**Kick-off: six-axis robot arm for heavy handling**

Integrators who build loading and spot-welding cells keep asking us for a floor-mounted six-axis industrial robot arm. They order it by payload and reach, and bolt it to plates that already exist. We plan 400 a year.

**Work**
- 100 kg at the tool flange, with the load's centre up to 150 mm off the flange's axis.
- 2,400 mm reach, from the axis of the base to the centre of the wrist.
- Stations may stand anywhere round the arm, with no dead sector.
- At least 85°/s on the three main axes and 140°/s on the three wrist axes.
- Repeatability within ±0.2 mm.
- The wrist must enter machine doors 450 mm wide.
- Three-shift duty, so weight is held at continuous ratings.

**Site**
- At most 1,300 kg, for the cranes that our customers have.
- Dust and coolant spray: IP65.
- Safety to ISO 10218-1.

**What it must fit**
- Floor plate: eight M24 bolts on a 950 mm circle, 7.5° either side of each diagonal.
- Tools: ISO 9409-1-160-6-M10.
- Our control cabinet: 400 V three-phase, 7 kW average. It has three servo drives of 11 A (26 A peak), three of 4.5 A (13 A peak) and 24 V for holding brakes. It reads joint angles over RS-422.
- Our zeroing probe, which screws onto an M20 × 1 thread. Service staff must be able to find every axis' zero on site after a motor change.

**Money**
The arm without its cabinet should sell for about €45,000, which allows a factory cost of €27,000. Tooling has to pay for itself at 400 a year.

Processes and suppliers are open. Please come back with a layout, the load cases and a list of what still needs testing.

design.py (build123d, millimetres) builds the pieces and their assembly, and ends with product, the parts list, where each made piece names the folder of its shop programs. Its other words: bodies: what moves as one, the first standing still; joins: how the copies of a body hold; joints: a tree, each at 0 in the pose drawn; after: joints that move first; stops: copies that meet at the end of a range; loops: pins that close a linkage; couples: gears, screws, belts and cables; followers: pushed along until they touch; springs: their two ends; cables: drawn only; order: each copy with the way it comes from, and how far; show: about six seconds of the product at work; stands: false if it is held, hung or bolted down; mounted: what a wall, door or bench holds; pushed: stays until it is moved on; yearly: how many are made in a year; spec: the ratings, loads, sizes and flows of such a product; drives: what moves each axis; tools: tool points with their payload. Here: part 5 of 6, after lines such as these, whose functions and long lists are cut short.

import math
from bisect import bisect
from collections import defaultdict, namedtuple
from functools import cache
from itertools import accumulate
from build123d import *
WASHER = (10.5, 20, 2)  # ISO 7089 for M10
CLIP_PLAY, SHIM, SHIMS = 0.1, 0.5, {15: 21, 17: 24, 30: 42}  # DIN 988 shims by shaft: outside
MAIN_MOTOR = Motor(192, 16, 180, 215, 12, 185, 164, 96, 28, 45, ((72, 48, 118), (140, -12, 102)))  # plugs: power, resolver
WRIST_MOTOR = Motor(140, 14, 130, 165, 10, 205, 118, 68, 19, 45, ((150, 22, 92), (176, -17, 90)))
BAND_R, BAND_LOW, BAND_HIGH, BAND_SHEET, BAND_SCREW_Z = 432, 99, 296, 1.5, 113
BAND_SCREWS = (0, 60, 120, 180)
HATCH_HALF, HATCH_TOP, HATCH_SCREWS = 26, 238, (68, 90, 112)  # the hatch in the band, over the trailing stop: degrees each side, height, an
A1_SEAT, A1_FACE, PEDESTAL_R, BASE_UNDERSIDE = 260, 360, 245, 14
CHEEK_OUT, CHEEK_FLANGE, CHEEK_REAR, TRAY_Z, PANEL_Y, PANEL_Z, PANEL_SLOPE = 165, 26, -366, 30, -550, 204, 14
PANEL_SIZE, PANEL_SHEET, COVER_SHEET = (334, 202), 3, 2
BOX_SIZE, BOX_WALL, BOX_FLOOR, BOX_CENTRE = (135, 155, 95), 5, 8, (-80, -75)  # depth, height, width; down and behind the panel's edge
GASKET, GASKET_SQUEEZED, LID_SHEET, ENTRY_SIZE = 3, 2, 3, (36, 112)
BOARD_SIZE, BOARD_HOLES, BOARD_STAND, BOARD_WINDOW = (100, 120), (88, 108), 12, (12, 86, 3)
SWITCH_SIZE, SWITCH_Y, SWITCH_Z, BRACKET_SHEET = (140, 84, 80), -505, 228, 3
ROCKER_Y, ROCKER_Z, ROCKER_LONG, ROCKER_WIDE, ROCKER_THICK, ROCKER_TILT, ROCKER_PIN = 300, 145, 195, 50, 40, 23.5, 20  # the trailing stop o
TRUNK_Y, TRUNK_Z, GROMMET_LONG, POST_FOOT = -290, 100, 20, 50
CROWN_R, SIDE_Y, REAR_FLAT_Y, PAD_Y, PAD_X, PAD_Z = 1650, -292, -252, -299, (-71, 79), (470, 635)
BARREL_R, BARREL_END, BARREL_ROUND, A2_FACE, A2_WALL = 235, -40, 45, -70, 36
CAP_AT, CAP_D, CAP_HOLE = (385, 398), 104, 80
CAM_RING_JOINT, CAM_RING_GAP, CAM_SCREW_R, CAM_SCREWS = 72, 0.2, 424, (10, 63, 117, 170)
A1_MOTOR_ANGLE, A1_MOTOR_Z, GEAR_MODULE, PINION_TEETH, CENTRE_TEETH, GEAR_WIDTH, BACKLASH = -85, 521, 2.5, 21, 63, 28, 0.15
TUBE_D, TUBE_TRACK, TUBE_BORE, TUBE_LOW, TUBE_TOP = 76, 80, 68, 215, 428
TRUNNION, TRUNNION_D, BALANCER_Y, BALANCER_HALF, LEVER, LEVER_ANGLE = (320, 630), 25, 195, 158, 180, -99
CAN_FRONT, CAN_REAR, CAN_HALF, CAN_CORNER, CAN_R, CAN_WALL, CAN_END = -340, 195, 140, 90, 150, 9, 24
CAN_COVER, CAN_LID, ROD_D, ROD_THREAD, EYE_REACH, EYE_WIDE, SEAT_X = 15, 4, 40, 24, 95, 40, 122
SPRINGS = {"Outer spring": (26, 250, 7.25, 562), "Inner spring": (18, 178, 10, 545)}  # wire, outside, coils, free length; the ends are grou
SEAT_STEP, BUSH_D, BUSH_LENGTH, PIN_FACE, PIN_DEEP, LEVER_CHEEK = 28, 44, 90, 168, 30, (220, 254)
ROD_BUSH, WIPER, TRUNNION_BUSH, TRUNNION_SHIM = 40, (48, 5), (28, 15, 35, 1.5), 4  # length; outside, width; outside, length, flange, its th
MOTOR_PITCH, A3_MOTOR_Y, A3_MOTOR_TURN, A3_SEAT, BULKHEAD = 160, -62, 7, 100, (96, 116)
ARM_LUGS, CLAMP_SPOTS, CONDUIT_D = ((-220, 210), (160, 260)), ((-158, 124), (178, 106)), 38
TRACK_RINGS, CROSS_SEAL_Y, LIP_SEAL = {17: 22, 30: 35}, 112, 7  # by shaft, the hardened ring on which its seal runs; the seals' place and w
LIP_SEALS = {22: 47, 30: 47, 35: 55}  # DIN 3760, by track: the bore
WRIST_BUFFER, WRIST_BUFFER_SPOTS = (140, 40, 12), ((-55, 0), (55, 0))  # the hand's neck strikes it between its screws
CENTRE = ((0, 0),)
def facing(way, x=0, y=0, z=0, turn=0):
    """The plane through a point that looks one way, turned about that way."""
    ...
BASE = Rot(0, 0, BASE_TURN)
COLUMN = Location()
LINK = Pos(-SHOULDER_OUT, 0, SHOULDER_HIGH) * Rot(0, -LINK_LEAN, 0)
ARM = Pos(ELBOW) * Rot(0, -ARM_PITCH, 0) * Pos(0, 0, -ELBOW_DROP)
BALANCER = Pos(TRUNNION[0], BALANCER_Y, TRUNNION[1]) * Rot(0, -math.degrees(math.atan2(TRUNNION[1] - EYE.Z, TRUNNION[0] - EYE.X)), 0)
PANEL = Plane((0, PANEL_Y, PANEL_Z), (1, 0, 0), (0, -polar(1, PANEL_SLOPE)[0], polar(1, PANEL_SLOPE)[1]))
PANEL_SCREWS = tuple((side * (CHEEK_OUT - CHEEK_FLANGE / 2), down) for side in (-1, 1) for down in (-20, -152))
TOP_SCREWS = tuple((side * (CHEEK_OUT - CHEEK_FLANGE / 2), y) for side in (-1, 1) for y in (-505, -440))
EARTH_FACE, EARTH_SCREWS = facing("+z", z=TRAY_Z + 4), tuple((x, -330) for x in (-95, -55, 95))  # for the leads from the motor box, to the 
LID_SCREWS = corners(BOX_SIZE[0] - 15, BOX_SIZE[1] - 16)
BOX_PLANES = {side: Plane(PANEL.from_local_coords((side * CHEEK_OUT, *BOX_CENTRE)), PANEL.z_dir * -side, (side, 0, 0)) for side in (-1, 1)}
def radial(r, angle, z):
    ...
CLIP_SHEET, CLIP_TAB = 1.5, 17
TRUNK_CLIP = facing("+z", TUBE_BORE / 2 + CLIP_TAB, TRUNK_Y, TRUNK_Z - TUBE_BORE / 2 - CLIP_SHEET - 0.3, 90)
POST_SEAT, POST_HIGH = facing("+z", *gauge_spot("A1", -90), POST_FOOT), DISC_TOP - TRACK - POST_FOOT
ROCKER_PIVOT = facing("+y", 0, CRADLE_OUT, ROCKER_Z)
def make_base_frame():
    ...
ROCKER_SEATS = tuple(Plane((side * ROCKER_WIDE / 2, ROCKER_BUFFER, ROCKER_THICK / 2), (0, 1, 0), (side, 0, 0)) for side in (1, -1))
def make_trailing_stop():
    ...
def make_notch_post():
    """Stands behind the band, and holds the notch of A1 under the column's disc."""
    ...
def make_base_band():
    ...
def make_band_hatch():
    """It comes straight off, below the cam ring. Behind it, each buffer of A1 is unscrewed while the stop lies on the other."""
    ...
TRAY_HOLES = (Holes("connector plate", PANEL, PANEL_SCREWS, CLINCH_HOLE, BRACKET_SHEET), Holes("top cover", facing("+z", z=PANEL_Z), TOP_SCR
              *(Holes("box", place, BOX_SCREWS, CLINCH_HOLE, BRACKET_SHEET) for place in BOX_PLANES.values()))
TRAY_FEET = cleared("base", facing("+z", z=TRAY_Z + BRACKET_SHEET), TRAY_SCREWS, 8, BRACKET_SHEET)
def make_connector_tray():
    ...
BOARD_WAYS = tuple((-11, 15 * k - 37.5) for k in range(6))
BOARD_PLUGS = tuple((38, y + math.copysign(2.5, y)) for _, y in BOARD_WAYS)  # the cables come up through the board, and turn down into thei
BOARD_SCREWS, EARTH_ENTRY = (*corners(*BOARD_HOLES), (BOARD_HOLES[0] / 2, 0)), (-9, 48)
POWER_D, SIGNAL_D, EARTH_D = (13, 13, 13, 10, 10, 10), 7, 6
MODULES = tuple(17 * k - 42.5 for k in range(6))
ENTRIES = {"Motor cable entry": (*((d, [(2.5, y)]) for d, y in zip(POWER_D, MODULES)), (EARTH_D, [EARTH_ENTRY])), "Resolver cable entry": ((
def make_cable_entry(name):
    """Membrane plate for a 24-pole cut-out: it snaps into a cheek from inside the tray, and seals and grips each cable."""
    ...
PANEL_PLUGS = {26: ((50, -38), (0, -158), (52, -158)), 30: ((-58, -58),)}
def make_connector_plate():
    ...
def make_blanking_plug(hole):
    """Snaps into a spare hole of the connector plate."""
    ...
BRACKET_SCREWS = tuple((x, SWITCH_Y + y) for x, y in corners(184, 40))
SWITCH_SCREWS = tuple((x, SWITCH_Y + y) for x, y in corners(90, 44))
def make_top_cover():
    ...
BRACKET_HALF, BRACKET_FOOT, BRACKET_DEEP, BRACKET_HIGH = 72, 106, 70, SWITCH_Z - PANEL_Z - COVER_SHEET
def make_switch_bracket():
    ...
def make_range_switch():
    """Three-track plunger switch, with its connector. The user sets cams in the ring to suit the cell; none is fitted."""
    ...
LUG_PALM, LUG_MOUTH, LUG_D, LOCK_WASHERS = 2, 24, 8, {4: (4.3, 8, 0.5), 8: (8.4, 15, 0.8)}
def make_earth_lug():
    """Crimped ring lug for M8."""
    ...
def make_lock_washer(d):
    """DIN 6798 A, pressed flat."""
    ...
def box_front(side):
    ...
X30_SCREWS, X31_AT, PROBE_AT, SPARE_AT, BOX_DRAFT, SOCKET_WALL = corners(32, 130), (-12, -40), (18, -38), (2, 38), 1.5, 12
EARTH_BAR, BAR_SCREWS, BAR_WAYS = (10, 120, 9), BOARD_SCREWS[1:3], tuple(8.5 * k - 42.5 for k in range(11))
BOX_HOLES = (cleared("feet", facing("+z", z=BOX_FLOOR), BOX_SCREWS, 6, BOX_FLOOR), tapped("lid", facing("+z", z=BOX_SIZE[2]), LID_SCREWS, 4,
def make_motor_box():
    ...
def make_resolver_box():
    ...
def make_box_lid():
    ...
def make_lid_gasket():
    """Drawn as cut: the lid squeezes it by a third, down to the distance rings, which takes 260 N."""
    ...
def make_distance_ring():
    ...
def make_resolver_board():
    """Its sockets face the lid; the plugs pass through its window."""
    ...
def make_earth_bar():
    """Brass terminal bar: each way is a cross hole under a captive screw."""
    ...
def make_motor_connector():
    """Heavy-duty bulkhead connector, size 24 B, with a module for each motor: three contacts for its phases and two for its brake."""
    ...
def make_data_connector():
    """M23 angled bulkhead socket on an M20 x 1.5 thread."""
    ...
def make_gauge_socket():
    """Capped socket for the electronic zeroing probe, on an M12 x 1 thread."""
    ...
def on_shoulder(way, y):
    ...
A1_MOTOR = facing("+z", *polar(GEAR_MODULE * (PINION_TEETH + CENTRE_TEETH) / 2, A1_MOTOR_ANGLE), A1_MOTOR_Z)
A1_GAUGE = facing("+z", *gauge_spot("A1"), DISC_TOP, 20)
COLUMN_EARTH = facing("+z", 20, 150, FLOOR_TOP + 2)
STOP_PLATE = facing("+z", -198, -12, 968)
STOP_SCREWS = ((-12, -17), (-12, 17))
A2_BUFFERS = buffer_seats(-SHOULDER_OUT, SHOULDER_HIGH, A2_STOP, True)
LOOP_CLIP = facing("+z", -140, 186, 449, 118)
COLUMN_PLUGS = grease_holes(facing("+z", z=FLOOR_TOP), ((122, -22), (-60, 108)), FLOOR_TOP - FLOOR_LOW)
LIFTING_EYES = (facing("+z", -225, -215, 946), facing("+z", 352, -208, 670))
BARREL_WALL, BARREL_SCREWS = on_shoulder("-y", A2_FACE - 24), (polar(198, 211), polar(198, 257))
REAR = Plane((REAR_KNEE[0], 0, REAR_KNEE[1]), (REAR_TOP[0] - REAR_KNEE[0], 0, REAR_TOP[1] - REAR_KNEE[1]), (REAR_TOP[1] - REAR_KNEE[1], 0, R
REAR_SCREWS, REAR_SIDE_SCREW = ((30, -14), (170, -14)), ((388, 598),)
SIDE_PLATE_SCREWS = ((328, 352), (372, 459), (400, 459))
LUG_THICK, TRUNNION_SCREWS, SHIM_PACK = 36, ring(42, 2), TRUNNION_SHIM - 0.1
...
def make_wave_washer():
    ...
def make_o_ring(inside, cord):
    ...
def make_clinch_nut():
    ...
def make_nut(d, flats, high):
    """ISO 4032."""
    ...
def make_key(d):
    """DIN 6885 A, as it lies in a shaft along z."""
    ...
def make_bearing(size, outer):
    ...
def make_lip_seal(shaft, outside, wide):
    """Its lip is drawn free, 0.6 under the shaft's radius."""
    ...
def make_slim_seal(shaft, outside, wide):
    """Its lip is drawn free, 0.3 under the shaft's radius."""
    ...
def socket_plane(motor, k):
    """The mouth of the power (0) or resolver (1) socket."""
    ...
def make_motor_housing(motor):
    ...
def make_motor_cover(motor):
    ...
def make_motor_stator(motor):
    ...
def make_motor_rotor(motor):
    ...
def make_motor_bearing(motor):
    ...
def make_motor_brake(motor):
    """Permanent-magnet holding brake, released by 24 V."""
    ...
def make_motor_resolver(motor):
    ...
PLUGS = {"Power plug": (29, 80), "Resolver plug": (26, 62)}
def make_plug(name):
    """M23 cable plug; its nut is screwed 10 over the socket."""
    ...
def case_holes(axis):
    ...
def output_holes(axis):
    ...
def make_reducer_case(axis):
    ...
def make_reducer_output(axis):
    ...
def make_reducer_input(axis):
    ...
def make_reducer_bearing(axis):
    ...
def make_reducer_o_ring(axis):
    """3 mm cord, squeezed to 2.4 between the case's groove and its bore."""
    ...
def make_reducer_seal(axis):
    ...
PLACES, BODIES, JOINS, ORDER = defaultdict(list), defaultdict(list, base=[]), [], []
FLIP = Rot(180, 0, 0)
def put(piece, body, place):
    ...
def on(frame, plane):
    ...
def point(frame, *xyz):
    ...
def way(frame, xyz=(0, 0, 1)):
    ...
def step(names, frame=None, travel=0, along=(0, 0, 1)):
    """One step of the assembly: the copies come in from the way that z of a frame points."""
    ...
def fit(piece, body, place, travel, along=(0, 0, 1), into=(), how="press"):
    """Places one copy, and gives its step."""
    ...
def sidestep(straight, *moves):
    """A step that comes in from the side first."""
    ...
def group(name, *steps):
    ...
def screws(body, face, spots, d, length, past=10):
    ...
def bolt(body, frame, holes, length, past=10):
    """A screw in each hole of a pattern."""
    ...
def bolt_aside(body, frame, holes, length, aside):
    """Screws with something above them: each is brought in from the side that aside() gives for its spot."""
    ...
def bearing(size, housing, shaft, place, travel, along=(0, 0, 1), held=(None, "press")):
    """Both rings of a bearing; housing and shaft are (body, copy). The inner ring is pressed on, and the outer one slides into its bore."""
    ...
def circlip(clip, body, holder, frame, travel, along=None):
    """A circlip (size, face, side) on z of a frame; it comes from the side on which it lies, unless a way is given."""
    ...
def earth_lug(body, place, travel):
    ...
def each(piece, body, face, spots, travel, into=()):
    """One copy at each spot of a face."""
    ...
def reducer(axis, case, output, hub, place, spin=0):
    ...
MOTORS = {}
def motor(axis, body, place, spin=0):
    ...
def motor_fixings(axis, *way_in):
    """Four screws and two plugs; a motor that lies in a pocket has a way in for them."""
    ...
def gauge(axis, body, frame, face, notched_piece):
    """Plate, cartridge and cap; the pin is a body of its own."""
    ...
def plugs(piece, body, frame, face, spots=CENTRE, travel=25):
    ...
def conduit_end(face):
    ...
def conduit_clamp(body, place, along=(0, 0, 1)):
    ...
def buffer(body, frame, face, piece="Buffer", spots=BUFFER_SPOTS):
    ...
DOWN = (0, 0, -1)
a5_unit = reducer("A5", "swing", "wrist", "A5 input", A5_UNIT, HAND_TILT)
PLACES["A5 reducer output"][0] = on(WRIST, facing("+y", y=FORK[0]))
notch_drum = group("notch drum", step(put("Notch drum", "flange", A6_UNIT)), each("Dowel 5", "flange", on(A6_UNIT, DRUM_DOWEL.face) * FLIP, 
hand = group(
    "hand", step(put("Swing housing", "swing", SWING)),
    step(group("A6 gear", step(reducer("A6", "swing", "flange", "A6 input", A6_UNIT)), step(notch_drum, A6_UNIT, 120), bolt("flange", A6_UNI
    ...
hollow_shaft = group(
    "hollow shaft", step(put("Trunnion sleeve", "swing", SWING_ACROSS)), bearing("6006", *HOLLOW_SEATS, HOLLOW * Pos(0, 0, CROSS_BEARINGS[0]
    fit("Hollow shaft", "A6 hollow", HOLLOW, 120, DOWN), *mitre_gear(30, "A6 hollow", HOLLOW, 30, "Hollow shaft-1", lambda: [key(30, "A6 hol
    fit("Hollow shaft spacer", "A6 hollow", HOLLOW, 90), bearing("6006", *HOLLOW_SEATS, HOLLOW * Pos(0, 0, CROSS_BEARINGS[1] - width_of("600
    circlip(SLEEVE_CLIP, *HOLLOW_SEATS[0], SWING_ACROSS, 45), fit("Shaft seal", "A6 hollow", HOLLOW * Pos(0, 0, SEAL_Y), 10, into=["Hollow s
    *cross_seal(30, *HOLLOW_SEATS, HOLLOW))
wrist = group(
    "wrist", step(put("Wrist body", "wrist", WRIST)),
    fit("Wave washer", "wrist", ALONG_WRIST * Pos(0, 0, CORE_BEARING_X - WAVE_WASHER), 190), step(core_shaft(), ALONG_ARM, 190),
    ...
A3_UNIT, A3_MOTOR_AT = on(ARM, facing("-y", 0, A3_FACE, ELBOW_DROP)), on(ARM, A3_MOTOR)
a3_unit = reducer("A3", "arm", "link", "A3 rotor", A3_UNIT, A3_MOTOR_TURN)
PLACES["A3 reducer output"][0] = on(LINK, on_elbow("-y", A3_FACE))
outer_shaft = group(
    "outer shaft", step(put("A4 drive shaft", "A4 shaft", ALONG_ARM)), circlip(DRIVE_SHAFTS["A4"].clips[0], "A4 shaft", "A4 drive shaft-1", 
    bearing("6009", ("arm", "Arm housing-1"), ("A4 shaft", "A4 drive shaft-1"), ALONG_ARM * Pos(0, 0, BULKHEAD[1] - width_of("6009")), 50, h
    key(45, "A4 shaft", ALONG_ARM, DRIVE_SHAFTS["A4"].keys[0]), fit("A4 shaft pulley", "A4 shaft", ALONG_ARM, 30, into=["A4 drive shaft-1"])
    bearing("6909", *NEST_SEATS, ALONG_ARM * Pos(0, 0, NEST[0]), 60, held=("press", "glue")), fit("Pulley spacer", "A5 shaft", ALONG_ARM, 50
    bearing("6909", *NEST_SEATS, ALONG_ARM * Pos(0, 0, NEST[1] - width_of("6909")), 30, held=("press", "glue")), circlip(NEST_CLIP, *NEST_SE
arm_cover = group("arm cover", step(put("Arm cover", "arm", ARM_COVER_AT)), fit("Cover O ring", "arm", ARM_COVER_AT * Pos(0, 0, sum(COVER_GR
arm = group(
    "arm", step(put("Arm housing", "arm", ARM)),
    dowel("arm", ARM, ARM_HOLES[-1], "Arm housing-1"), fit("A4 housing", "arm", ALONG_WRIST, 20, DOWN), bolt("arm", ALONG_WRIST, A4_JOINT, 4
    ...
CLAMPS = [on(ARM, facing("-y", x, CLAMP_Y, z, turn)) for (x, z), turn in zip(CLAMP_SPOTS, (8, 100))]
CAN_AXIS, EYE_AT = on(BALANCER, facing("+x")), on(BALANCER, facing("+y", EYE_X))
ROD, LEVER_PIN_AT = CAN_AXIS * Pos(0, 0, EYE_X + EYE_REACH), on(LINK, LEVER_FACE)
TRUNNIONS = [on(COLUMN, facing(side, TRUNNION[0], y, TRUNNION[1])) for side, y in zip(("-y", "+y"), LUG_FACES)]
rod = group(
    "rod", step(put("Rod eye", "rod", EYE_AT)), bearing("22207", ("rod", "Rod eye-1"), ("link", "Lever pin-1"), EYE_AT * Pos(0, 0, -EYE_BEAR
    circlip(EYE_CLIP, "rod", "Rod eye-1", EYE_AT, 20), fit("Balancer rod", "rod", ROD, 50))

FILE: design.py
balancer = group(
    "balancer", step(put("Balancer housing", "balancer", BALANCER)),
    *(fit("Rod bush", "balancer", CAN_AXIS * Pos(0, 0, CAN_NOSE + along), 100, DOWN, ["Balancer housing-1"]) for along in (BUSH_LENGTH - ROD_BUSH - 1, WIPER[1] + 1)),
    fit("Rod wiper", "balancer", CAN_AXIS * Pos(0, 0, CAN_NOSE), 20, DOWN, ["Balancer housing-1"]),
    *(fit("Trunnion bush", "balancer", on(BALANCER, seats[0].floor), 30, into=["Balancer housing-1"]) for seats in CAN_SIDE_SEATS.values()),
    step(rod, ROD, 520, DOWN), *(fit(name, "balancer", CAN_AXIS * Pos(0, 0, SPRING_FLOOR), 530) for name in SPRINGS),
    fit("Spring seat", "rod", ROD * Pos(0, 0, ROD_LENGTH + SEAT_NOSE), 170), fit("Rod nut", "rod", ROD * Pos(0, 0, ROD_LENGTH + SEAT_HUB), 130),
    fit("Balancer cover", "balancer", CAN_AXIS * Pos(0, 0, CAN_REAR), 20), screws("balancer", CAN_AXIS * Pos(0, 0, CAN_REAR + CAN_COVER), CAN_SCREWS, 12, 35),
    fit("Breather", "balancer", on(BALANCER, CAN_VENT), 20), fit("Pin spacer", "link", LEVER_PIN_AT, 20, DOWN),
    *(fit("Trunnion shim", "column", place * Pos(0, 0, -SHIM_PACK), 20) for place in TRUNNIONS))


# ---------------------------------------------------------------- base, column, link arm, and the whole
def box(side, piece, *fittings):
    place = on(BASE, BOX_PLANES[side])
    rim, lid = place * Pos(0, 0, BOX_SIZE[2]), place * Pos(0, 0, BOX_SIZE[2] + GASKET_SQUEEZED + LID_SHEET)
    earthed = [each("Lock washer M4", "base", lid, LID_SCREWS, 10)] if side < 0 else []  # they bite through the coat, and earth the lid
    return [fit(piece, "base", place, 30), bolt("base", place, BOX_HOLES[0], 16), *(item for fitting in fittings for item in fitting(place)),
            fit("Lid gasket", "base", rim, 20), each("Distance ring", "base", rim, LID_SCREWS, 10), fit("Box lid", "base", rim * Pos(0, 0, GASKET_SQUEEZED), 20),
            *earthed, screws("base", lid * Pos(0, 0, LOCK_WASHERS[4][2] * len(earthed)), LID_SCREWS, 4, 16)]


def motor_inlet(place):
    bar, front = place * Pos(0, 0, BOX_FLOOR + BOARD_STAND), on(place, box_front(-1).offset(-3))
    return [fit("Earth bar", "base", bar, 90), screws("base", bar * Pos(0, 0, EARTH_BAR[2]), BAR_SCREWS, 4, 16, 70),
            fit("Motor connector", "base", front, 30), screws("base", front * Pos(0, 0, 5), X30_SCREWS, 4, 12)]


def resolver_converter(place):
    board, front = place * Pos(0, 0, BOX_FLOOR + BOARD_STAND), on(place, box_front(1).offset(-3))
    return [fit("Resolver board", "base", board, 90), screws("base", board * Pos(0, 0, 1.6), BOARD_SCREWS, 3, 6, 80),
            fit("Data connector", "base", front * Pos(*X31_AT), 20), fit("Probe socket", "base", front * Pos(*PROBE_AT), 20), fit("Box plug", "base", front * Pos(*SPARE_AT), 20)]


def clinch_nuts(holes):
    """They are pressed in from inside the tray."""
    sides = defaultdict(list)
    for x, y in holes.spots:
        sides[math.copysign(60, -holes.face.from_local_coords((x, y, 0)).X)].append((x, -y))
    return [sidestep(each("Clinch nut", "base", on(BASE, holes.face.offset(-BRACKET_SHEET)) * FLIP, spots, 2, ["Connector tray-1"]), way(BASE, (inward, 0, 0)), (0, 0, 220)) for inward, spots in sides.items()]


A1_UNIT, GEAR_AT, A1_MOTOR_AT = on(BASE, facing("-z", z=A1_FACE)), on(COLUMN, facing("+z", z=GEAR_Z)), on(COLUMN, A1_MOTOR)
A2_UNIT, A2_MOTOR_AT = on(LINK, facing("+y", y=A2_FACE)), on(COLUMN, on_shoulder("-y", A2_FACE))
# A tooth of the pinion faces a gap of the centre gear.
GEAR_AT, PINION_AT = GEAR_AT * Rot(0, 0, A1_MOTOR_ANGLE + 180 / CENTRE_TEETH), A1_MOTOR_AT * Rot(0, 0, A1_MOTOR_ANGLE + 180)
a1_unit = reducer("A1", "base", "column", "A1 gear", A1_UNIT)
PLACES["A1 reducer output"][0], PLACES["A1 reducer input"][0] = on(COLUMN, facing("-z", z=A1_FACE)), GEAR_AT * Pos(0, 0, A1_FACE - GEAR_Z) * FLIP
a2_unit = reducer("A2", "link", "column", "A2 rotor", A2_UNIT)
PLACES["A2 reducer output"][0] = PLACES["A2 reducer input"][0] = on(COLUMN, on_shoulder("+y", A2_FACE))
TOP_COVER, PANEL_AT, REAR_AT, SIDE_PLATE = BASE * Pos(0, 0, PANEL_Z), on(BASE, PANEL), on(COLUMN, REAR), on(COLUMN, facing("-y", y=REAR_FLAT_Y))
BRACKET, EARTH_AT, LID_AT = TOP_COVER * Pos(0, 0, COVER_SHEET), [on(BASE, EARTH_FACE) * Pos(*spot) for spot in EARTH_SCREWS], CAN_AXIS * Pos(0, 0, CAN_REAR + CAN_COVER)
ROCKER_AT, TRUNK_CLAMP = on(BASE, facing("-y", 0, ROCKER_Y + ROCKER_THICK / 2, ROCKER_Z, -ROCKER_TILT)), on(BASE, TRUNK_CLIP)
BASE_GROMMET, TOP_GROMMET = on(BASE, Plane((0, TRUNK_Y + 8, TRUNK_Z), DOWN, (0, 1, 0))), BASE * Pos(0, 0, TUBE_TOP)

column = group(
    "column", step(put("Rotating column", "column", COLUMN)),
    fit("Cable tube", "column", COLUMN, 130, DOWN, ["Rotating column-1"], "glue"),
    *(fit("Cam ring half", "column", Rot(0, 0, CAM_RING_JOINT + half), 30, DOWN) for half in (0, 180)),
    *bolt_aside("column", COLUMN, CAM_HOLES, 20, lambda x, y: (x / 2, y / 2)),
    fit("Tube liner", "column", COLUMN * Pos(0, 0, TUBE_LOW), 30, DOWN, ["Cable tube-1"]), fit("Harness grommet", "column", TOP_GROMMET, 30, into=["Cable tube-1"]),
    *(item for face in A2_BUFFERS for item in buffer("column", COLUMN, face)), plugs("Grease plug", "column", COLUMN, COLUMN_PLUGS.face, COLUMN_PLUGS.spots),
    *earth_lug("column", on(COLUMN, COLUMN_EARTH), 30),
    sidestep(screws("column", on(COLUMN, BARREL_WALL), BARREL_SCREWS, 8, 12, 28), (50, 0, 70), (0, -250, 0)), *(plugs("Collar plug M16", "column", COLUMN, face) for face in (*LIFTING_EYES, FAR_EYE)))
rocker = group("trailing stop", step(put("Trailing stop", "trailing stop", ROCKER_AT)), *(item for face in ROCKER_SEATS for item in buffer("trailing stop", ROCKER_AT, face)))
trunk_clamp = group("harness clamp", step(put("Harness clamp", "base", TRUNK_CLAMP)), fit("Harness grommet", "base", BASE_GROMMET, 30, into=["Harness clamp-1"], how="clamp"))

link = group(
    "link", step(put("Link arm", "link", LINK)), step(a2_unit, A2_UNIT, 60, DOWN), bolt("link", A2_UNIT, case_holes("A2"), 60),
    *(item for face in A3_BUFFERS for item in buffer("link", LINK, face)),
    *earth_lug("link", on(LINK, LINK_EARTH), 120), *conduit_end(HARNESS_WINDOW), *conduit_end(HARNESS_INLET), *gauge("A2", "link", LINK, A2_GAUGE, "Rotating column"))
tray = group(
    "tray", step(put("Connector tray", "base", BASE)),
    *(item for holes in TRAY_HOLES for item in clinch_nuts(holes)),
    *(fit(name, "base", on(BASE, place), 20, DOWN, ["Connector tray-1"], "snap") for name, place in zip(ENTRIES, BOX_PLANES.values())))
pinion = group(
    "pinion", step(put("A1 pinion", "A1 rotor", PINION_AT)), fit("Support ring", "A1 rotor", PINION_AT * Pos(0, 0, PINION_TOP), 130),
    bearing("6009", ("column", "Rotating column-1"), ("A1 rotor", "A1 pinion-1"), PINION_AT * Pos(0, 0, PINION_BEARING), 130), circlip(PINION_CLIP, "A1 rotor", "A1 pinion-1", PINION_AT, 110))
a1_motor = group(
    "A1 motor", step(motor("A1", "column", A1_MOTOR_AT, A1_MOTOR_ANGLE + 180)), step(pinion, PINION_AT, 50, DOWN),
    screws("A1 rotor", PINION_AT * Pos(0, 0, PINION_END + 14) * FLIP, CENTRE, 10, 110))
switch = group(
    "range switch", step(put("Switch bracket", "base", BRACKET)), fit("Range switch", "base", BASE * Pos(0, 0, SWITCH_Z), 20),
    screws("base", BRACKET * Pos(0, 0, BRACKET_HIGH - BRACKET_SHEET) * FLIP, [(x, -y) for x, y in SWITCH_SCREWS], 6, 12),
    fit("Top cover", "base", TOP_COVER, 20, DOWN), screws("base", BRACKET * Pos(0, 0, BRACKET_SHEET), BRACKET_SCREWS, 6, 12),
    step([put("Nut M6", "base", TOP_COVER * Pos(*spot) * FLIP) for spot in BRACKET_SCREWS], TOP_COVER, 15, DOWN))
main_steps = [
    step(put("Base frame", "base", BASE)), step(rocker, BASE, 200), fit("Stop pin", "base", on(BASE, ROCKER_PIVOT.offset(-90)), 170, into=["Base frame-1"]),
    fit("Notch post", "base", on(BASE, POST_SEAT), 30), step(trunk_clamp, BASE, 250), screws("base", TRUNK_CLAMP * Pos(0, 0, CLIP_SHEET), CENTRE, 8, 16, 200),
    step(a1_unit, BASE, 60), bolt("base", A1_UNIT, case_holes("A1"), 60),
    fit("Centre gear", "A1 gear", GEAR_AT, 20), bolt("A1 gear", GEAR_AT, CENTRE_HOLES, 30),
    fit("Tube seal", "A1 gear", GEAR_AT * Pos(0, 0, GEAR_WIDTH - 0.5) * FLIP, 20, DOWN, ["Centre gear-1"]),
    step(tray, BASE, 150, (0, -1, 0)), bolt("base", BASE, TRAY_FEET, 16, 380),
    *(item for place in EARTH_AT for item in earth_lug("base", place, 380)),
    fit("Base band", "base", BASE, 300), *(screws("base", on(BASE, radial(BAND_R, angle, BAND_SCREW_Z)), CENTRE, 6, 12) for angle in BAND_SCREWS),
    *box(-1, "Motor box", motor_inlet), *box(1, "Resolver box", resolver_converter),
    # The base stands on an open assembly stand, through which the column is screwed on from below.
    step(column, COLUMN, 200), bolt("column", on(COLUMN, facing("-z", z=A1_FACE)), output_holes("A1")[0], 160),
    fit("Band hatch", "base", BASE, 100, (0, 1, 0)), *(screws("base", on(BASE, radial(BAND_R, angle, BAND_SCREW_Z)), CENTRE, 6, 12) for angle in HATCH_SCREWS),
    step(switch, BASE, 150, (0, -0.97, 0.243)), screws("base", BRACKET, TOP_SCREWS, 6, 12),
    fit("Connector plate", "base", PANEL_AT, 20), screws("base", PANEL_AT * Pos(0, 0, PANEL_SHEET), PANEL_SCREWS, 6, 12),
    *(fit(piece, "base", PANEL_AT * Pos(*spot, PANEL_SHEET), 15, into=["Connector plate-1"], how="snap") for piece, spots in zip(("Blanking plug", "Blanking plug 30"), PANEL_PLUGS.values()) for spot in spots),
    step(a1_motor, COLUMN, 520), *motor_fixings("A1", (45, 0, 0), (0, 0, 400)),
    step(link, A2_UNIT, 120), bolt("column", COLUMN, A2_RING, 45), step(motor("A2", "column", A2_MOTOR_AT), A2_MOTOR_AT, 280), *motor_fixings("A2", (30, 0, 0), (0, -200, 0)),
    fit("Stop plate", "column", on(COLUMN, STOP_PLATE), 30), screws("column", on(COLUMN, STOP_PLATE.offset(STOP_SHEET)), STOP_SCREWS, 8, 16),
    *gauge("A1", "column", COLUMN, A1_GAUGE, "Notch post"), *conduit_clamp("column", on(COLUMN, LOOP_CLIP)),
    step(balancer, CAN_AXIS, 1000),
    sidestep(fit("Trunnion pin", "column", TRUNNIONS[0], 70), (0, 0, -90), (250, 0, 0)), sidestep(bolt("column", TRUNNIONS[0], PIN_HOLES[1], 20), (0, 0, -90), (250, 0, 0)),
    fit("Trunnion pin", "column", TRUNNIONS[1], 70), bolt("column", TRUNNIONS[1], PIN_HOLES[1], 20),
    fit("Lever pin", "link", LEVER_PIN_AT, 140), screws("link", LEVER_PIN_AT * Pos(0, 0, PIN_HEAD - 17), CENTRE, 16, 120, 30),
    fit("Balancer lid", "balancer", LID_AT, 20), screws("balancer", LID_AT * Pos(0, 0, CAN_LID), LID_RING, 10, 16),
    step(arm, A3_UNIT, 60), bolt("link", LINK, A3_RING, 50),
    *conduit_clamp("arm", CLAMPS[0]), *conduit_clamp("arm", CLAMPS[1], (0, -1, 0.3)),
    fit("Rear cover", "column", REAR_AT, 60), screws("column", REAR_AT * Pos(0, 0, REAR_SHEET), REAR_SCREWS, 6, 12),
    screws("column", SIDE_PLATE * Pos(0, 0, REAR_SHEET + 0.2), REAR_SIDE_SCREW, 6, 12),
    fit("Side plate", "column", SIDE_PLATE, 20), screws("column", SIDE_PLATE * Pos(0, 0, REAR_SHEET), SIDE_PLATE_SCREWS, 6, 12),
    fit("Cable port", "column", SIDE_PLATE * Pos(*CAP_AT, REAR_SHEET), 20, into=["Side plate-1"], how="snap"),
    step([put("Screw plug", "column", on(COLUMN, facing("-y", x, y, z))) for x, y, z in ((PAD_X[0], PAD_Y, PAD_Z[1]), (PAD_X[1], PAD_Y, PAD_Z[1]), (341, REAR_FLAT_Y, 584))], SIDE_PLATE, 25),
]
ORDER.extend(main_steps)


# ================================================================ the harness
# Supply, all from the control cabinet, which is left out:
#   six drives, 3 x 400 V, 11 A and 26 A peak (A1 to A3), 4.5 A and 13 A peak (A4 to A6), each with its own overload trip
#   -> motor connector -> one power cable a motor (4 x 4 mm2 for A1 to A3, 4 x 1.5 mm2 for A4 to A6, each with a brake pair of 0.5 mm2) -> power plug
#   24 V, 6 A for the six brakes, switched by the cabinet's two-channel stop circuit, which also cuts the drives -> two contacts in each module -> the brake pairs
#   24 V, 0.3 A and RS-422 -> data connector -> resolver board -> one screened cable a motor (pairs for excitation, sine, cosine and thermistor) -> resolver plug;
#   the board measures each motor's thermistor by itself, and the cabinet stops a drive whose motor is too hot
#   zeroing probe -> probe socket -> resolver board; the A1 range switch has a connector of its own to the stop circuit
#   earth -> the motor connector's earth contact -> 10 mm2 -> the earth bar in the motor box -> the earth core of each power cable -> each motor's housing,
#   and through four bare flanges the arm; from the bar 10 mm2 -> ring lug on the base frame; from there 6 mm2 in the trunk to the column, and 6 mm2 to the link arm
Spot = namedtuple("Spot", "body at way")


def spot(body, frame, xyz=(0, 0, 0), along=(0, 0, 1)):
    return Spot(body, Vector(point(frame, *xyz)), Vector(way(frame, along)).normalized())


def marks(body, frame, *points):
    return [(body, Vector(point(frame, *xyz))) for xyz in points]


def swept(corner_list):
    """The spots of a line through corners, each rounded as far as its legs allow."""
    points = [at for _, at in corner_list]
    legs = [b - a for a, b in zip(points, points[1:])]
    room = [leg.length / (1 if k in (0, len(legs) - 1) else 2) for k, leg in enumerate(legs)]
    spots = [Spot(*corner_list[0], legs[0].normalized())]
    for k, (body, at) in enumerate(corner_list[1:-1]):
        a, b, t = legs[k].normalized(), legs[k + 1].normalized(), min(room[k], room[k + 1])
        crest = at + (b - a).normalized() * t * math.tan(math.radians(a.get_angle(b) / 4))
        spots += [Spot(body, at - a * t, a), Spot(body, crest, (a + b).normalized()), Spot(body, at + b * t, b)]
    return [*spots, Spot(*corner_list[-1], legs[-1].normalized())]


def branch(start, out, corner_list, end, into):
    """From one spot by way of corners to another, leaving and arriving straight."""
    return swept([start[:2], (start.body, start.at + start.way * out), *corner_list, (end.body, end.at - end.way * into), end[:2]])


def strand(spots, across, u, v):
    """One cable of a bundle: it keeps its place beside the middle line."""
    across, laid = Vector(across), []
    for before, (body, at, heading) in zip([spots[0], *spots], spots):
        across -= (before.way + heading) * (across.dot(heading) / (1 + before.way.dot(heading)))
        laid.append(Spot(body, at + across * u + heading.cross(across) * v, heading))
    return laid


def cable(d, spots, finish="black rubber"):
    kept = [s for before, s in zip([None, *spots], spots) if before is None or (s.at - before.at).length > 2]
    return {"d": d, "finish": finish, "through": [[body, [round(v, 1) for v in at], [round(v, 3) for v in heading]] for body, at, heading in kept]}


# The trunk is torsion cable, laid without twist at the middle of each range. Between its two grommets it has 1.3 m, in a loop in the pedestal and up the tube,
# for the 185 degrees of A1. It goes on in a conduit to the axis of A2, twists there, climbs the link arm and loops over the elbow.
CLAMP_RINGS, LOOP_RING = [place * Pos(*clip_ring(CONDUIT_D)) for place in CLAMPS], spot("column", on(COLUMN, LOOP_CLIP), clip_ring(CONDUIT_D), (1, 0, 0))
GLANDS = [on(LINK, face.offset(WINDOW_SHEET)) for face in (HARNESS_INLET, HARNESS_WINDOW)]
PEDESTAL_LOOP = ((0, -150), (160, -150), (160, 150), (-160, 150), (-160, 0), (0, 0))
RISER = [*swept([spot("base", BASE_GROMMET, (0, 0, -GROMMET_LONG))[:2], *marks("base", BASE, *((x, y, TRUNK_Z) for x, y in PEDESTAL_LOOP), (0, 0, 200))]),
         spot("column", COLUMN, (0, 0, TUBE_TOP - GROMMET_LONG)), spot("column", COLUMN, (0, 0, TUBE_TOP + 3))]
TO_THE_CLAMP = branch(RISER[-1], 62, [], LOOP_RING, 110)
SHOULDER_LOOP = branch(LOOP_RING, 270, [], spot("link", GLANDS[0], (0, 0, 16), DOWN), 125)
LINK_RUN = branch(spot("link", GLANDS[0], (0, 0, -7), DOWN), 62, [], spot("link", on(LINK, HARNESS_WINDOW)), 101)
GLAND_MOUTH, ELBOW_BOW = 14, 270  # the loop bows out so far from its gland, and has slack for the stretched elbow
OVER_THE_ARM = ((-280, GLANDS[1].position.Y + GLAND_MOUTH + ELBOW_BOW, 92), (-280, 204, 92))
CREST, FIRST_RING, LAST_RING = spot("arm", ARM, (-274, 16, 174), (0, -1, -0.25)), spot("arm", CLAMP_RINGS[0], along=(1, 0, 0)), spot("arm", CLAMP_RINGS[1], (-12, 0, 0), (-1, 0, 0))
ELBOW_LOOP = [LINK_RUN[-1], *branch(spot("link", GLANDS[1], (0, 0, GLAND_MOUTH)), ELBOW_BOW, marks("arm", ARM, *OVER_THE_ARM), CREST, 58), *swept([CREST[:2], ("arm", FIRST_RING.at - FIRST_RING.way * 112), FIRST_RING[:2]]),
              *swept([FIRST_RING[:2], ("arm", LAST_RING.at - LAST_RING.way * 115), LAST_RING[:2]])]
TRUNK = [*RISER, *TO_THE_CLAMP, *SHOULDER_LOOP, *LINK_RUN, *ELBOW_LOOP]
# For each cable: its place in the trunk, how far it runs straight from the trunk's end, its corners, and how far straight into its plug
LEADS = {
    ("A1", 0): (OUTER_STRANDS["A1", 0], 42, ((104, -30, 472), (150, -130, 470), (132, -208, 500)), 44),
    ("A1", 1): (OUTER_STRANDS["A1", 1], 34, ((100, -42, 452), (175, -140, 452), (122, -236, 470)), 32),
    ("A2", 0): (OUTER_STRANDS["A2", 0], 44, ((-66, -98, 470), (-92, -166, 458)), 236),
    ("A2", 1): (OUTER_STRANDS["A2", 1], 34, ((-56, -56, 448), (-62, -182, 442)), 212),
    ("A3", 0): ((-6.4, 6.4), 40, ((190, -96, -160), (100, -176, -146)), 42),
    ("A3", 1): ((1.6, 13.2), 40, ((160, -122, -184), (124, -200, -184)), 40),
    ("A4", 0): ((5.2, -5.2), 100, ((236, -98, 0),), 40),
    ("A4", 1): ((13.2, 0), 58, ((238, -114, 32),), 64),
    ("A5", 0): ((-5.2, -5.2), 150, ((172, -106, -188),), 40),
    ("A5", 1): ((-13.2, -1.6), 150, ((178, -94, -186), (268, -92, -184)), 30),
    ("A6", 0): ((5.2, 5.2), 135, ((228, -110, -46),), 26),
    ("A6", 1): ((0, -13.2), 115, ((258, -112, -28),), 36),
}
INLET, BOARD_AT = PLACES["Motor connector"][0], PLACES["Resolver board"][0]
BOARD_INLETS, PLUG_HIGH = {"Data connector": (12, -52), "Probe socket": (9, 52)}, 14


def motor_cable(axis, k):
    """A power cable (0) from the motor connector, or a resolver cable (1) from the board."""
    spec, body, place, _, _ = MOTORS[axis]
    (u, v), out, corner_list, into = LEADS[axis, k]
    n = int(axis[1]) - 1
    trunk = strand(RISER if body == "column" else TRUNK, DOWN, u, v)
    plug = spot(body, on(place, socket_plane(spec, k)), (0, 0, list(PLUGS.values())[k][1] - 10), DOWN)
    if k:
        turn = PLUG_HIGH + (BOARD_PLUGS[n][0] - BOARD_WAYS[n][0]) / 2
        in_box = marks("base", BOARD_AT, (*BOARD_PLUGS[n], PLUG_HIGH), (*BOARD_PLUGS[n], turn), (*BOARD_WAYS[n], turn), (*BOARD_WAYS[n], -130))
    else:
        in_box = marks("base", INLET, (0, -MODULES[n], -16), (0, -MODULES[n], -62), (-160, -MODULES[n], -62))
    start = swept([*in_box, ("base", trunk[0].at - trunk[0].way * 90), trunk[0][:2]])
    return cable(SIGNAL_D if k else POWER_D[n], [*start, *trunk, *branch(trunk[-1], out, marks(body, COLUMN if body == "column" else ARM, *corner_list), plug, into)])


def board_lead(piece):
    start, (x, y) = spot("base", PLACES[piece][0], (0, 0, -12), DOWN), BOARD_INLETS[piece]
    return cable(5, branch(start, 18, marks("base", BOARD_AT, (x - 40, y, 42)), spot("base", BOARD_AT, (x, y, PLUG_HIGH), DOWN), 28), "grey plastic")


def bar_way(k):
    return spot("base", PLACES["Earth bar"][0], (BAR_SCREWS[0][0] + EARTH_BAR[0] / 2, BAR_WAYS[k], EARTH_BAR[2] / 2), (-1, 0, 0))


def lug_mouth(body, place, along=1):
    return spot(body, place, (0, -LUG_MOUTH, LUG_D / 2), (0, along, 0))


def earth_core(n):
    """It leaves its power cable's sheath inside the motor box."""
    start = spot("base", MOTOR_BOX, (2.5, MODULES[n], 4))
    return cable(4 if n < 3 else 3, swept([start[:2], *marks("base", MOTOR_BOX, (2.5, MODULES[n], BAR_LEVEL)), bar_way(min(2 * n, 9))[:2]]), "green plastic")


def bonding_lead(lug, trunk, place_in_trunk, out, corner_list, end, into):
    """From a lug on the base along the trunk to a lug on a link."""
    laid, start = strand(trunk, DOWN, *place_in_trunk), lug_mouth("base", lug, -1)
    return cable(5, [*branch(start, 36, [], laid[0], 88), *laid, *branch(laid[-1], out, corner_list, end, into)], "green plastic")


MOTOR_BOX, BAR_LEVEL = on(BASE, BOX_PLANES[-1]), BOX_FLOOR + BOARD_STAND + EARTH_BAR[2] / 2
EARTH_LEADS = [
    cable(EARTH_D, branch(spot("base", INLET, (14, -50, -16), DOWN), 50, [], bar_way(7), 22), "green plastic"),
    cable(EARTH_D, swept([bar_way(10)[:2], *marks("base", MOTOR_BOX, (*EARTH_ENTRY, BAR_LEVEL), (*EARTH_ENTRY, -60)), *marks("base", EARTH_AT[0], (0, -2 * LUG_MOUTH, LUG_D / 2)), lug_mouth("base", EARTH_AT[0])[:2]]), "green plastic"),
    *(earth_core(n) for n in range(6)),
    bonding_lead(EARTH_AT[1], RISER, (10.6, 10.6), 40, marks("column", COLUMN, (16, 60, 471)), lug_mouth("column", on(COLUMN, COLUMN_EARTH)), 26),
    bonding_lead(EARTH_AT[2], [*RISER, *TO_THE_CLAMP, *SHOULDER_LOOP, LINK_RUN[0]], (10.6, -10.6), 95, [], lug_mouth("link", on(LINK, LINK_EARTH)), 12),
]
CABLES = [*(motor_cable(*lead) for lead in LEADS), *(cable(CONDUIT_D, loop, "#1d2126 plastic") for loop in (SHOULDER_LOOP, ELBOW_LOOP)), *(board_lead(piece) for piece in BOARD_INLETS), *EARTH_LEADS]


def copies(piece, shape):
    return [place * shape for place in PLACES[piece]]


if __name__ == "__main__":
    assembly = Compound(children=[
        *copies("Connector tray", make_connector_tray()),  # Connector tray
        *copies("Motor cable entry", make_cable_entry("Motor cable entry")),  # Motor cable entry
        *copies("Resolver cable entry", make_cable_entry("Resolver cable entry")),  # Resolver cable entry
        *copies("Switch bracket", make_switch_bracket()),  # Switch bracket
        *copies("Range switch", make_range_switch()),  # Range switch
        *copies("Top cover", make_top_cover()),  # Top cover
        *copies("Base frame", make_base_frame()),  # Base frame
        *copies("Trailing stop", make_trailing_stop()),  # Trailing stop
        *copies("Stop pin", make_dowel(ROCKER_PIN, 90)),  # Stop pin
        *copies("Notch post", make_notch_post()),  # Notch post
        *copies("Harness clamp", make_pipe_clip(TUBE_BORE)),  # Harness clamp
        *copies("Harness grommet", make_harness_grommet()),  # Harness grommet
        *copies("Earth lug", make_earth_lug()),  # Earth lug
        *copies("Base band", make_base_band()),  # Base band
        *copies("Band hatch", make_band_hatch()),  # Band hatch
        *copies("Motor box", make_motor_box()),  # Motor box
        *copies("Earth bar", make_earth_bar()),  # Earth bar
        *copies("Motor connector", make_motor_connector()),  # Motor connector
        *copies("Lid gasket", make_lid_gasket()),  # Lid gasket
        *copies("Distance ring", make_distance_ring()),  # Distance ring
        *copies("Box lid", make_box_lid()),  # Box lid
        *copies("Resolver box", make_resolver_box()),  # Resolver box
        *copies("Resolver board", make_resolver_board()),  # Resolver board
        *copies("Data connector", make_data_connector()),  # Data connector
        *copies("Probe socket", make_gauge_socket()),  # Probe socket
        *copies("Box plug", make_screw_plug(20, 8, 26)),  # Box plug
        *copies("Connector plate", make_connector_plate()),  # Connector plate
        *copies("Blanking plug", make_blanking_plug(26)),  # Blanking plug
        *copies("Blanking plug 30", make_blanking_plug(30)),  # Blanking plug 30
        *copies("Rotating column", make_rotating_column()),  # Rotating column
        *copies("Cable tube", make_cable_tube()),  # Cable tube
        *copies("Tube liner", make_tube_liner()),  # Tube liner
        *copies("Cam ring half", make_cam_ring()),  # Cam ring half
        *copies("Stop plate", make_stop_plate()),  # Stop plate
        *copies("Trunnion pin", make_trunnion_pin()),  # Trunnion pin

        *copies("Trunnion shim", make_flat_ring(TRUNNION_D + 0.1, TRUNNION_BUSH[2], SHIM_PACK)),  # Trunnion shim
        *copies("Rear cover", make_rear_cover()),  # Rear cover
        *copies("Side plate", make_side_plate()),  # Side plate
        *copies("Cable port", make_cable_port()),  # Cable port
        *copies("Balancer housing", make_balancer_housing()),  # Balancer housing
        *copies("Rod bush", make_rod_bush()),  # Rod bush
        *copies("Rod wiper", make_rod_wiper()),  # Rod wiper
        *copies("Breather", make_breather()),  # Breather
        *copies("Trunnion bush", make_trunnion_bush()),  # Trunnion bush
        *copies("Outer spring", make_spring("Outer spring")),  # Outer spring
        *copies("Inner spring", make_spring("Inner spring")),  # Inner spring
        *copies("Balancer cover", make_balancer_cover()),  # Balancer cover
        *copies("Balancer lid", make_balancer_lid()),  # Balancer lid
        *copies("Balancer rod", make_balancer_rod()),  # Balancer rod
        *copies("Spring seat", make_spring_seat()),  # Spring seat
        *copies("Rod nut", make_nut(24, 36, 21.5)),  # Rod nut
        *copies("Rod eye", make_rod_eye()),  # Rod eye
        *copies("Pin spacer", make_pin_spacer()),  # Pin spacer
        *copies("Link arm", make_link_arm()),  # Link arm
        *copies("Buffer", make_buffer()),  # Buffer
        *copies("Wrist buffer", make_buffer(WRIST_BUFFER, WRIST_BUFFER_SPOTS)),  # Wrist buffer
        *copies("Buffer sleeve", make_buffer_sleeve()),  # Buffer sleeve
        *copies("Conduit plate", make_conduit_plate()),  # Conduit plate
        *copies("Conduit gland", make_conduit_gland()),  # Conduit gland
        *copies("Lever pin", make_lever_pin()),  # Lever pin
        *copies("Arm housing", make_arm_housing()),  # Arm housing
        *copies("A4 housing", make_a4_housing()),  # A4 housing
        *copies("Arm belt", make_belt(ARM_PULLEY_R, MOTOR_PITCH)),  # Arm belt
        *copies("Stop block", make_stop_block()),  # Stop block
        *copies("Power plug", make_plug("Power plug")),  # Power plug
        *copies("Resolver plug", make_plug("Resolver plug")),  # Resolver plug
        *copies("Arm cover", make_arm_cover()),  # Arm cover
        *copies("Cover O ring", make_o_ring(*COVER_RING)),  # Cover O ring
        *copies("Screw plug", make_screw_plug(20, 10)),  # Screw plug
        *copies("Collar plug M10", make_screw_plug(10, 8, 22)),  # Collar plug M10
        *copies("Collar plug M16", make_screw_plug(16, 12, 28)),  # Collar plug M16
        *copies("Grease plug", make_screw_plug(10, 8)),  # Grease plug
        *copies("Conduit clamp", make_pipe_clip(CONDUIT_D)),  # Conduit clamp
        *copies("Centre gear", make_centre_gear()),  # Centre gear
        *copies("Tube seal", make_lip_seal(TUBE_TRACK, GEAR_PILOT, TUBE_SEAL)),  # Tube seal
        *copies("A1 pinion", make_a1_pinion()),  # A1 pinion
        *copies("Support ring", make_flat_ring(SUPPORT_RING[0] + 0.1, *SUPPORT_RING[1:])),  # Support ring
        *copies("A3 input shaft", make_a3_shaft()),  # A3 input shaft
        *copies("A4 motor pulley", make_arm_pulley("A4 motor pulley")),  # A4 motor pulley
        *copies("A4 shaft pulley", make_arm_pulley("A4 shaft pulley")),  # A4 shaft pulley
        *copies("A4 drive shaft", make_drive_shaft("A4")),  # A4 drive shaft
        *copies("A5 cross shaft", make_cross_shaft("A5")),  # A5 cross shaft
        *copies("A5 input shaft", make_a5_input_shaft()),  # A5 input shaft
        *copies("Wrist pulley 17", make_wrist_pulley(17)),  # Wrist pulley 17
        *copies("A5 motor pulley", make_arm_pulley("A5 motor pulley")),  # A5 motor pulley
        *copies("A5 drive shaft", make_drive_shaft("A5")),  # A5 drive shaft
        *copies("A5 shaft pulley", make_arm_pulley("A5 shaft pulley")),  # A5 shaft pulley
        *copies("Pulley spacer", make_bearing_spacer(45)),  # Pulley spacer
        *copies("A6 cross shaft", make_cross_shaft("A6")),  # A6 cross shaft
        *copies("Cross shaft spacer", make_bearing_spacer(17)),  # Cross shaft spacer
        *copies("Track ring 17", make_track_ring(17)),  # Track ring 17
        *copies("Track ring 30", make_track_ring(30)),  # Track ring 30
        *copies("Lip seal 22", make_lip_seal(22, LIP_SEALS[22], LIP_SEAL)),  # Lip seal 22
        *copies("Lip seal 30", make_lip_seal(30, LIP_SEALS[30], LIP_SEAL)),  # Lip seal 30
        *copies("Lip seal 35", make_lip_seal(35, LIP_SEALS[35], LIP_SEAL)),  # Lip seal 35
        *copies("Hollow shaft", make_hollow_shaft()),  # Hollow shaft
        *copies("Shaft seal", make_slim_seal(*SHAFT_SEAL)),  # Shaft seal
        *copies("Core seal", make_slim_seal(*CORE_SEAL)),  # Core seal
        *copies("Mitre gear 30", make_mitre_gear(30)),  # Mitre gear 30
        *copies("Hollow shaft spacer", make_bearing_spacer(30)),  # Hollow shaft spacer
        *copies("Wrist pulley 30", make_wrist_pulley(30)),  # Wrist pulley 30
        *copies("Mitre gear 17", make_mitre_gear(17)),  # Mitre gear 17
        *copies("Mitre gear 15", make_mitre_gear(15)),  # Mitre gear 15
        *copies("A6 drive shaft", make_drive_shaft("A6")),  # A6 drive shaft
        *copies("Coupling", make_coupling()),  # Coupling
        *copies("Tool flange", make_tool_flange()),  # Tool flange
        *copies("Swing housing", make_swing_housing()),  # Swing housing
        *copies("Gauge plate", make_gauge_plate()),  # Gauge plate
        *copies("Gauge cartridge", make_gauge_cartridge()),  # Gauge cartridge
        *copies("Gauge pin", make_gauge_pin()),  # Gauge pin
        *copies("Gauge spring", make_gauge_spring()),  # Gauge spring
        *copies("Gauge clip", make_e_clip()),  # Gauge clip
        *copies("Gauge cap", make_gauge_cap()),  # Gauge cap
        *copies("Gauge O ring", make_o_ring(*PIN_RING)),  # Gauge O ring
        *copies("Notch ring", make_notch_ring()),  # Notch ring
        *copies("Notch drum", make_notch_drum()),  # Notch drum
        *copies("Trunnion sleeve", make_trunnion_sleeve()),  # Trunnion sleeve
        *copies("Wrist body", make_wrist_body()),  # Wrist body
        *copies("Bevel carrier", make_bevel_carrier()),  # Bevel carrier
        *copies("A5 cover", make_a5_cover()),  # A5 cover
        *copies("A6 wrist belt", make_wrist_belt("A6")),  # A6 wrist belt
        *copies("Tension roller", make_tension_roller()),  # Tension roller
        *copies("A5 wrist belt", make_wrist_belt("A5")),  # A5 wrist belt
        *copies("Roller spacer", make_roller_spacer()),  # Roller spacer
        *copies("Side cover", make_side_cover()),  # Side cover
        *copies("Port plug", make_screw_plug(32, 7, 37)),  # Port plug
        *copies("Wrist cap", make_wrist_cap()),  # Wrist cap
        *copies("A1 O ring", make_reducer_o_ring("A1")),  # A1 O ring
        *copies("A1 main bearing", make_reducer_bearing("A1")),  # A1 main bearing
        *copies("A1 reducer case", make_reducer_case("A1")),  # A1 reducer case
        *copies("A1 reducer input", make_reducer_input("A1")),  # A1 reducer input
        *copies("A1 reducer output", make_reducer_output("A1")),  # A1 reducer output
        *copies("A1 reducer seal", make_reducer_seal("A1")),  # A1 reducer seal
        *copies("A2 O ring", make_reducer_o_ring("A2")),  # A2 O ring
        *copies("A2 main bearing", make_reducer_bearing("A2")),  # A2 main bearing
        *copies("A2 reducer case", make_reducer_case("A2")),  # A2 reducer case
        *copies("A2 reducer input", make_reducer_input("A2")),  # A2 reducer input
        *copies("A2 reducer output", make_reducer_output("A2")),  # A2 reducer output
        *copies("A2 reducer seal", make_reducer_seal("A2")),  # A2 reducer seal
        *copies("A3 O ring", make_reducer_o_ring("A3")),  # A3 O ring
        *copies("A3 main bearing", make_reducer_bearing("A3")),  # A3 main bearing
        *copies("A3 reducer case", make_reducer_case("A3")),  # A3 reducer case
        *copies("A3 reducer input", make_reducer_input("A3")),  # A3 reducer input
        *copies("A3 reducer output", make_reducer_output("A3")),  # A3 reducer output
        *copies("A3 reducer seal", make_reducer_seal("A3")),  # A3 reducer seal
        *copies("A4 O ring", make_reducer_o_ring("A4")),  # A4 O ring
        *copies("A4 main bearing", make_reducer_bearing("A4")),  # A4 main bearing
        *copies("A4 reducer case", make_reducer_case("A4")),  # A4 reducer case
        *copies("A4 reducer input", make_reducer_input("A4")),  # A4 reducer input
        *copies("A4 reducer output", make_reducer_output("A4")),  # A4 reducer output
        *copies("A4 reducer seal", make_reducer_seal("A4")),  # A4 reducer seal
        *copies("A5 O ring", make_reducer_o_ring("A5")),  # A5 O ring
        *copies("A5 main bearing", make_reducer_bearing("A5")),  # A5 main bearing
        *copies("A5 reducer case", make_reducer_case("A5")),  # A5 reducer case
        *copies("A5 reducer input", make_reducer_input("A5")),  # A5 reducer input
        *copies("A5 reducer output", make_reducer_output("A5")),  # A5 reducer output
        *copies("A5 reducer seal", make_reducer_seal("A5")),  # A5 reducer seal
        *copies("A6 O ring", make_reducer_o_ring("A6")),  # A6 O ring
        *copies("A6 main bearing", make_reducer_bearing("A6")),  # A6 main bearing
        *copies("A6 reducer case", make_reducer_case("A6")),  # A6 reducer case
        *copies("A6 reducer input", make_reducer_input("A6")),  # A6 reducer input
        *copies("A6 reducer output", make_reducer_output("A6")),  # A6 reducer output
        *copies("A6 reducer seal", make_reducer_seal("A6")),  # A6 reducer seal
        *copies("Main motor bearing", make_motor_bearing(MAIN_MOTOR)),  # Main motor bearing
        *copies("Main motor brake", make_motor_brake(MAIN_MOTOR)),  # Main motor brake
        *copies("Main motor cover", make_motor_cover(MAIN_MOTOR)),  # Main motor cover
        *copies("Main motor housing", make_motor_housing(MAIN_MOTOR)),  # Main motor housing
        *copies("Main motor resolver", make_motor_resolver(MAIN_MOTOR)),  # Main motor resolver
        *copies("Main motor rotor", make_motor_rotor(MAIN_MOTOR)),  # Main motor rotor
        *copies("Main motor stator", make_motor_stator(MAIN_MOTOR)),  # Main motor stator
        *copies("Wrist motor bearing", make_motor_bearing(WRIST_MOTOR)),  # Wrist motor bearing
        *copies("Wrist motor brake", make_motor_brake(WRIST_MOTOR)),  # Wrist motor brake
        *copies("Wrist motor cover", make_motor_cover(WRIST_MOTOR)),  # Wrist motor cover
        *copies("Wrist motor housing", make_motor_housing(WRIST_MOTOR)),  # Wrist motor housing
        *copies("Wrist motor resolver", make_motor_resolver(WRIST_MOTOR)),  # Wrist motor resolver
        *copies("Wrist motor rotor", make_motor_rotor(WRIST_MOTOR)),  # Wrist motor rotor
        *copies("Wrist motor stator", make_motor_stator(WRIST_MOTOR)),  # Wrist motor stator
        *copies("Bearing 22207 inner", make_bearing("22207", False)),  # Bearing 22207 inner
        *copies("Bearing 22207 outer", make_bearing("22207", True)),  # Bearing 22207 outer
        *copies("Bearing 6006 inner", make_bearing("6006", False)),  # Bearing 6006 inner
        *copies("Bearing 6006 outer", make_bearing("6006", True)),  # Bearing 6006 outer
        *copies("Bearing 6009 inner", make_bearing("6009", False)),  # Bearing 6009 inner
        *copies("Bearing 6009 outer", make_bearing("6009", True)),  # Bearing 6009 outer
        *copies("Bearing 6203 inner", make_bearing("6203", False)),  # Bearing 6203 inner
        *copies("Bearing 6203 outer", make_bearing("6203", True)),  # Bearing 6203 outer
        *copies("Bearing 6303 inner", make_bearing("6303", False)),  # Bearing 6303 inner
        *copies("Bearing 6303 outer", make_bearing("6303", True)),  # Bearing 6303 outer
        *copies("Bearing 6702 inner", make_bearing("6702", False)),  # Bearing 6702 inner
        *copies("Bearing 6702 outer", make_bearing("6702", True)),  # Bearing 6702 outer
        *copies("Bearing 6802 inner", make_bearing("6802", False)),  # Bearing 6802 inner
        *copies("Bearing 6802 outer", make_bearing("6802", True)),  # Bearing 6802 outer
        *copies("Bearing 6909 inner", make_bearing("6909", False)),  # Bearing 6909 inner
        *copies("Bearing 6909 outer", make_bearing("6909", True)),  # Bearing 6909 outer
        *copies("Bearing 6914 inner", make_bearing("6914", False)),  # Bearing 6914 inner
        *copies("Bearing 6914 outer", make_bearing("6914", True)),  # Bearing 6914 outer
        *copies("Clinch nut", make_clinch_nut()),  # Clinch nut
        *copies("Dowel", make_dowel(5, 12)),  # Dowel
        *copies("Dowel 5", make_diamond_pin(5, 2 * DRUM_FLOOR)),  # Dowel 5
        *copies("Dowel 8", make_diamond_pin(8, 20)),  # Dowel 8
        *copies("Dowel 12", make_dowel(12, 40)),  # Dowel 12
        *copies("Circlip 15", make_circlip(15)),  # Circlip 15
        *copies("Circlip 17", make_circlip(17)),  # Circlip 17
        *copies("Circlip 30", make_circlip(30)),  # Circlip 30
        *copies("Circlip 45", make_circlip(45)),  # Circlip 45
        *copies("Circlip 47", make_circlip(47)),  # Circlip 47
        *copies("Circlip 55", make_circlip(55)),  # Circlip 55
        *copies("Circlip 68", make_circlip(68)),  # Circlip 68
        *copies("Circlip 72", make_circlip(72)),  # Circlip 72
        *copies("Shim 15", make_flat_ring(15.1, SHIMS[15], SHIM)),  # Shim 15
        *copies("Shim 17", make_flat_ring(17.1, SHIMS[17], SHIM)),  # Shim 17
        *copies("Shim 30", make_flat_ring(30.1, SHIMS[30], SHIM)),  # Shim 30
        *copies("Wave washer", make_wave_washer()),  # Wave washer
        *copies("Key for 15", make_key(15)),  # Key for 15
        *copies("Key for 17", make_key(17)),  # Key for 17
        *copies("Key for 28", make_key(28)),  # Key for 28
        *copies("Key for 30", make_key(30)),  # Key for 30
        *copies("Key for 45", make_key(45)),  # Key for 45
        *copies("Lock washer M4", make_lock_washer(4)),  # Lock washer M4
        *copies("Lock washer M8", make_lock_washer(8)),  # Lock washer M8
        *copies("Washer M10", make_flat_ring(*WASHER)),  # Washer M10
        *copies("Nut M6", make_nut(6, 10, 5.2)),  # Nut M6
        *copies("Set screw M5x10", make_set_screw(10)),  # Set screw M5x10
        *copies("Set screw M5x5", make_set_screw(5)),  # Set screw M5x5
        *copies("Screw M3x6", make_screw(3, 6)),  # Screw M3x6
        *copies("Screw M4x12", make_screw(4, 12)),  # Screw M4x12
        *copies("Screw M4x16", make_screw(4, 16)),  # Screw M4x16
        *copies("Screw M5x12", make_screw(5, 12)),  # Screw M5x12
        *copies("Screw M5x20", make_screw(5, 20)),  # Screw M5x20
        *copies("Screw M6x12", make_screw(6, 12)),  # Screw M6x12
        *copies("Screw M6x16", make_screw(6, 16)),  # Screw M6x16
        *copies("Screw M6x20", make_screw(6, 20)),  # Screw M6x20
        *copies("Screw M6x35", make_screw(6, 35)),  # Screw M6x35
        *copies("Screw M6x40", make_screw(6, 40)),  # Screw M6x40
        *copies("Screw M8x12", make_screw(8, 12)),  # Screw M8x12
        *copies("Screw M8x16", make_screw(8, 16)),  # Screw M8x16
        *copies("Screw M8x20", make_screw(8, 20)),  # Screw M8x20
        *copies("Screw M8x25", make_screw(8, 25)),  # Screw M8x25
        *copies("Screw M8x30", make_screw(8, 30)),  # Screw M8x30
        *copies("Screw M8x35", make_screw(8, 35)),  # Screw M8x35
        *copies("Screw M8x65", make_screw(8, 65)),  # Screw M8x65
        *copies("Screw M8x110", make_screw(8, 110)),  # Screw M8x110
        *copies("Screw M10x16", make_screw(10, 16)),  # Screw M10x16
        *copies("Screw M10x35", make_screw(10, 35)),  # Screw M10x35
        *copies("Screw M10x40", make_screw(10, 40)),  # Screw M10x40
        *copies("Screw M10x60", make_screw(10, 60)),  # Screw M10x60
        *copies("Screw M10x110", make_screw(10, 110)),  # Screw M10x110
        *copies("Screw M12x35", make_screw(12, 35)),  # Screw M12x35
        *copies("Screw M12x45", make_screw(12, 45)),  # Screw M12x45
        *copies("Screw M12x50", make_screw(12, 50)),  # Screw M12x50
        *copies("Screw M12x55", make_screw(12, 55)),  # Screw M12x55
        *copies("Screw M12x60", make_screw(12, 60)),  # Screw M12x60
        *copies("Screw M12x160", make_screw(12, 160)),  # Screw M12x160
        *copies("Screw M16x45", make_screw(16, 45)),  # Screw M16x45
        *copies("Screw M16x120", make_screw(16, 120)),  # Screw M16x120
    ])


# ================================================================ the product
ORANGE, BLACK = "#ee7a3c paint", "#15181c paint"
IRON, CAST_AL, GEAR_STEEL, SHAFT_STEEL = "ductile iron", "aluminium A356", "case-hardening steel 16MnCr5", "alloy steel 42CrMo4"
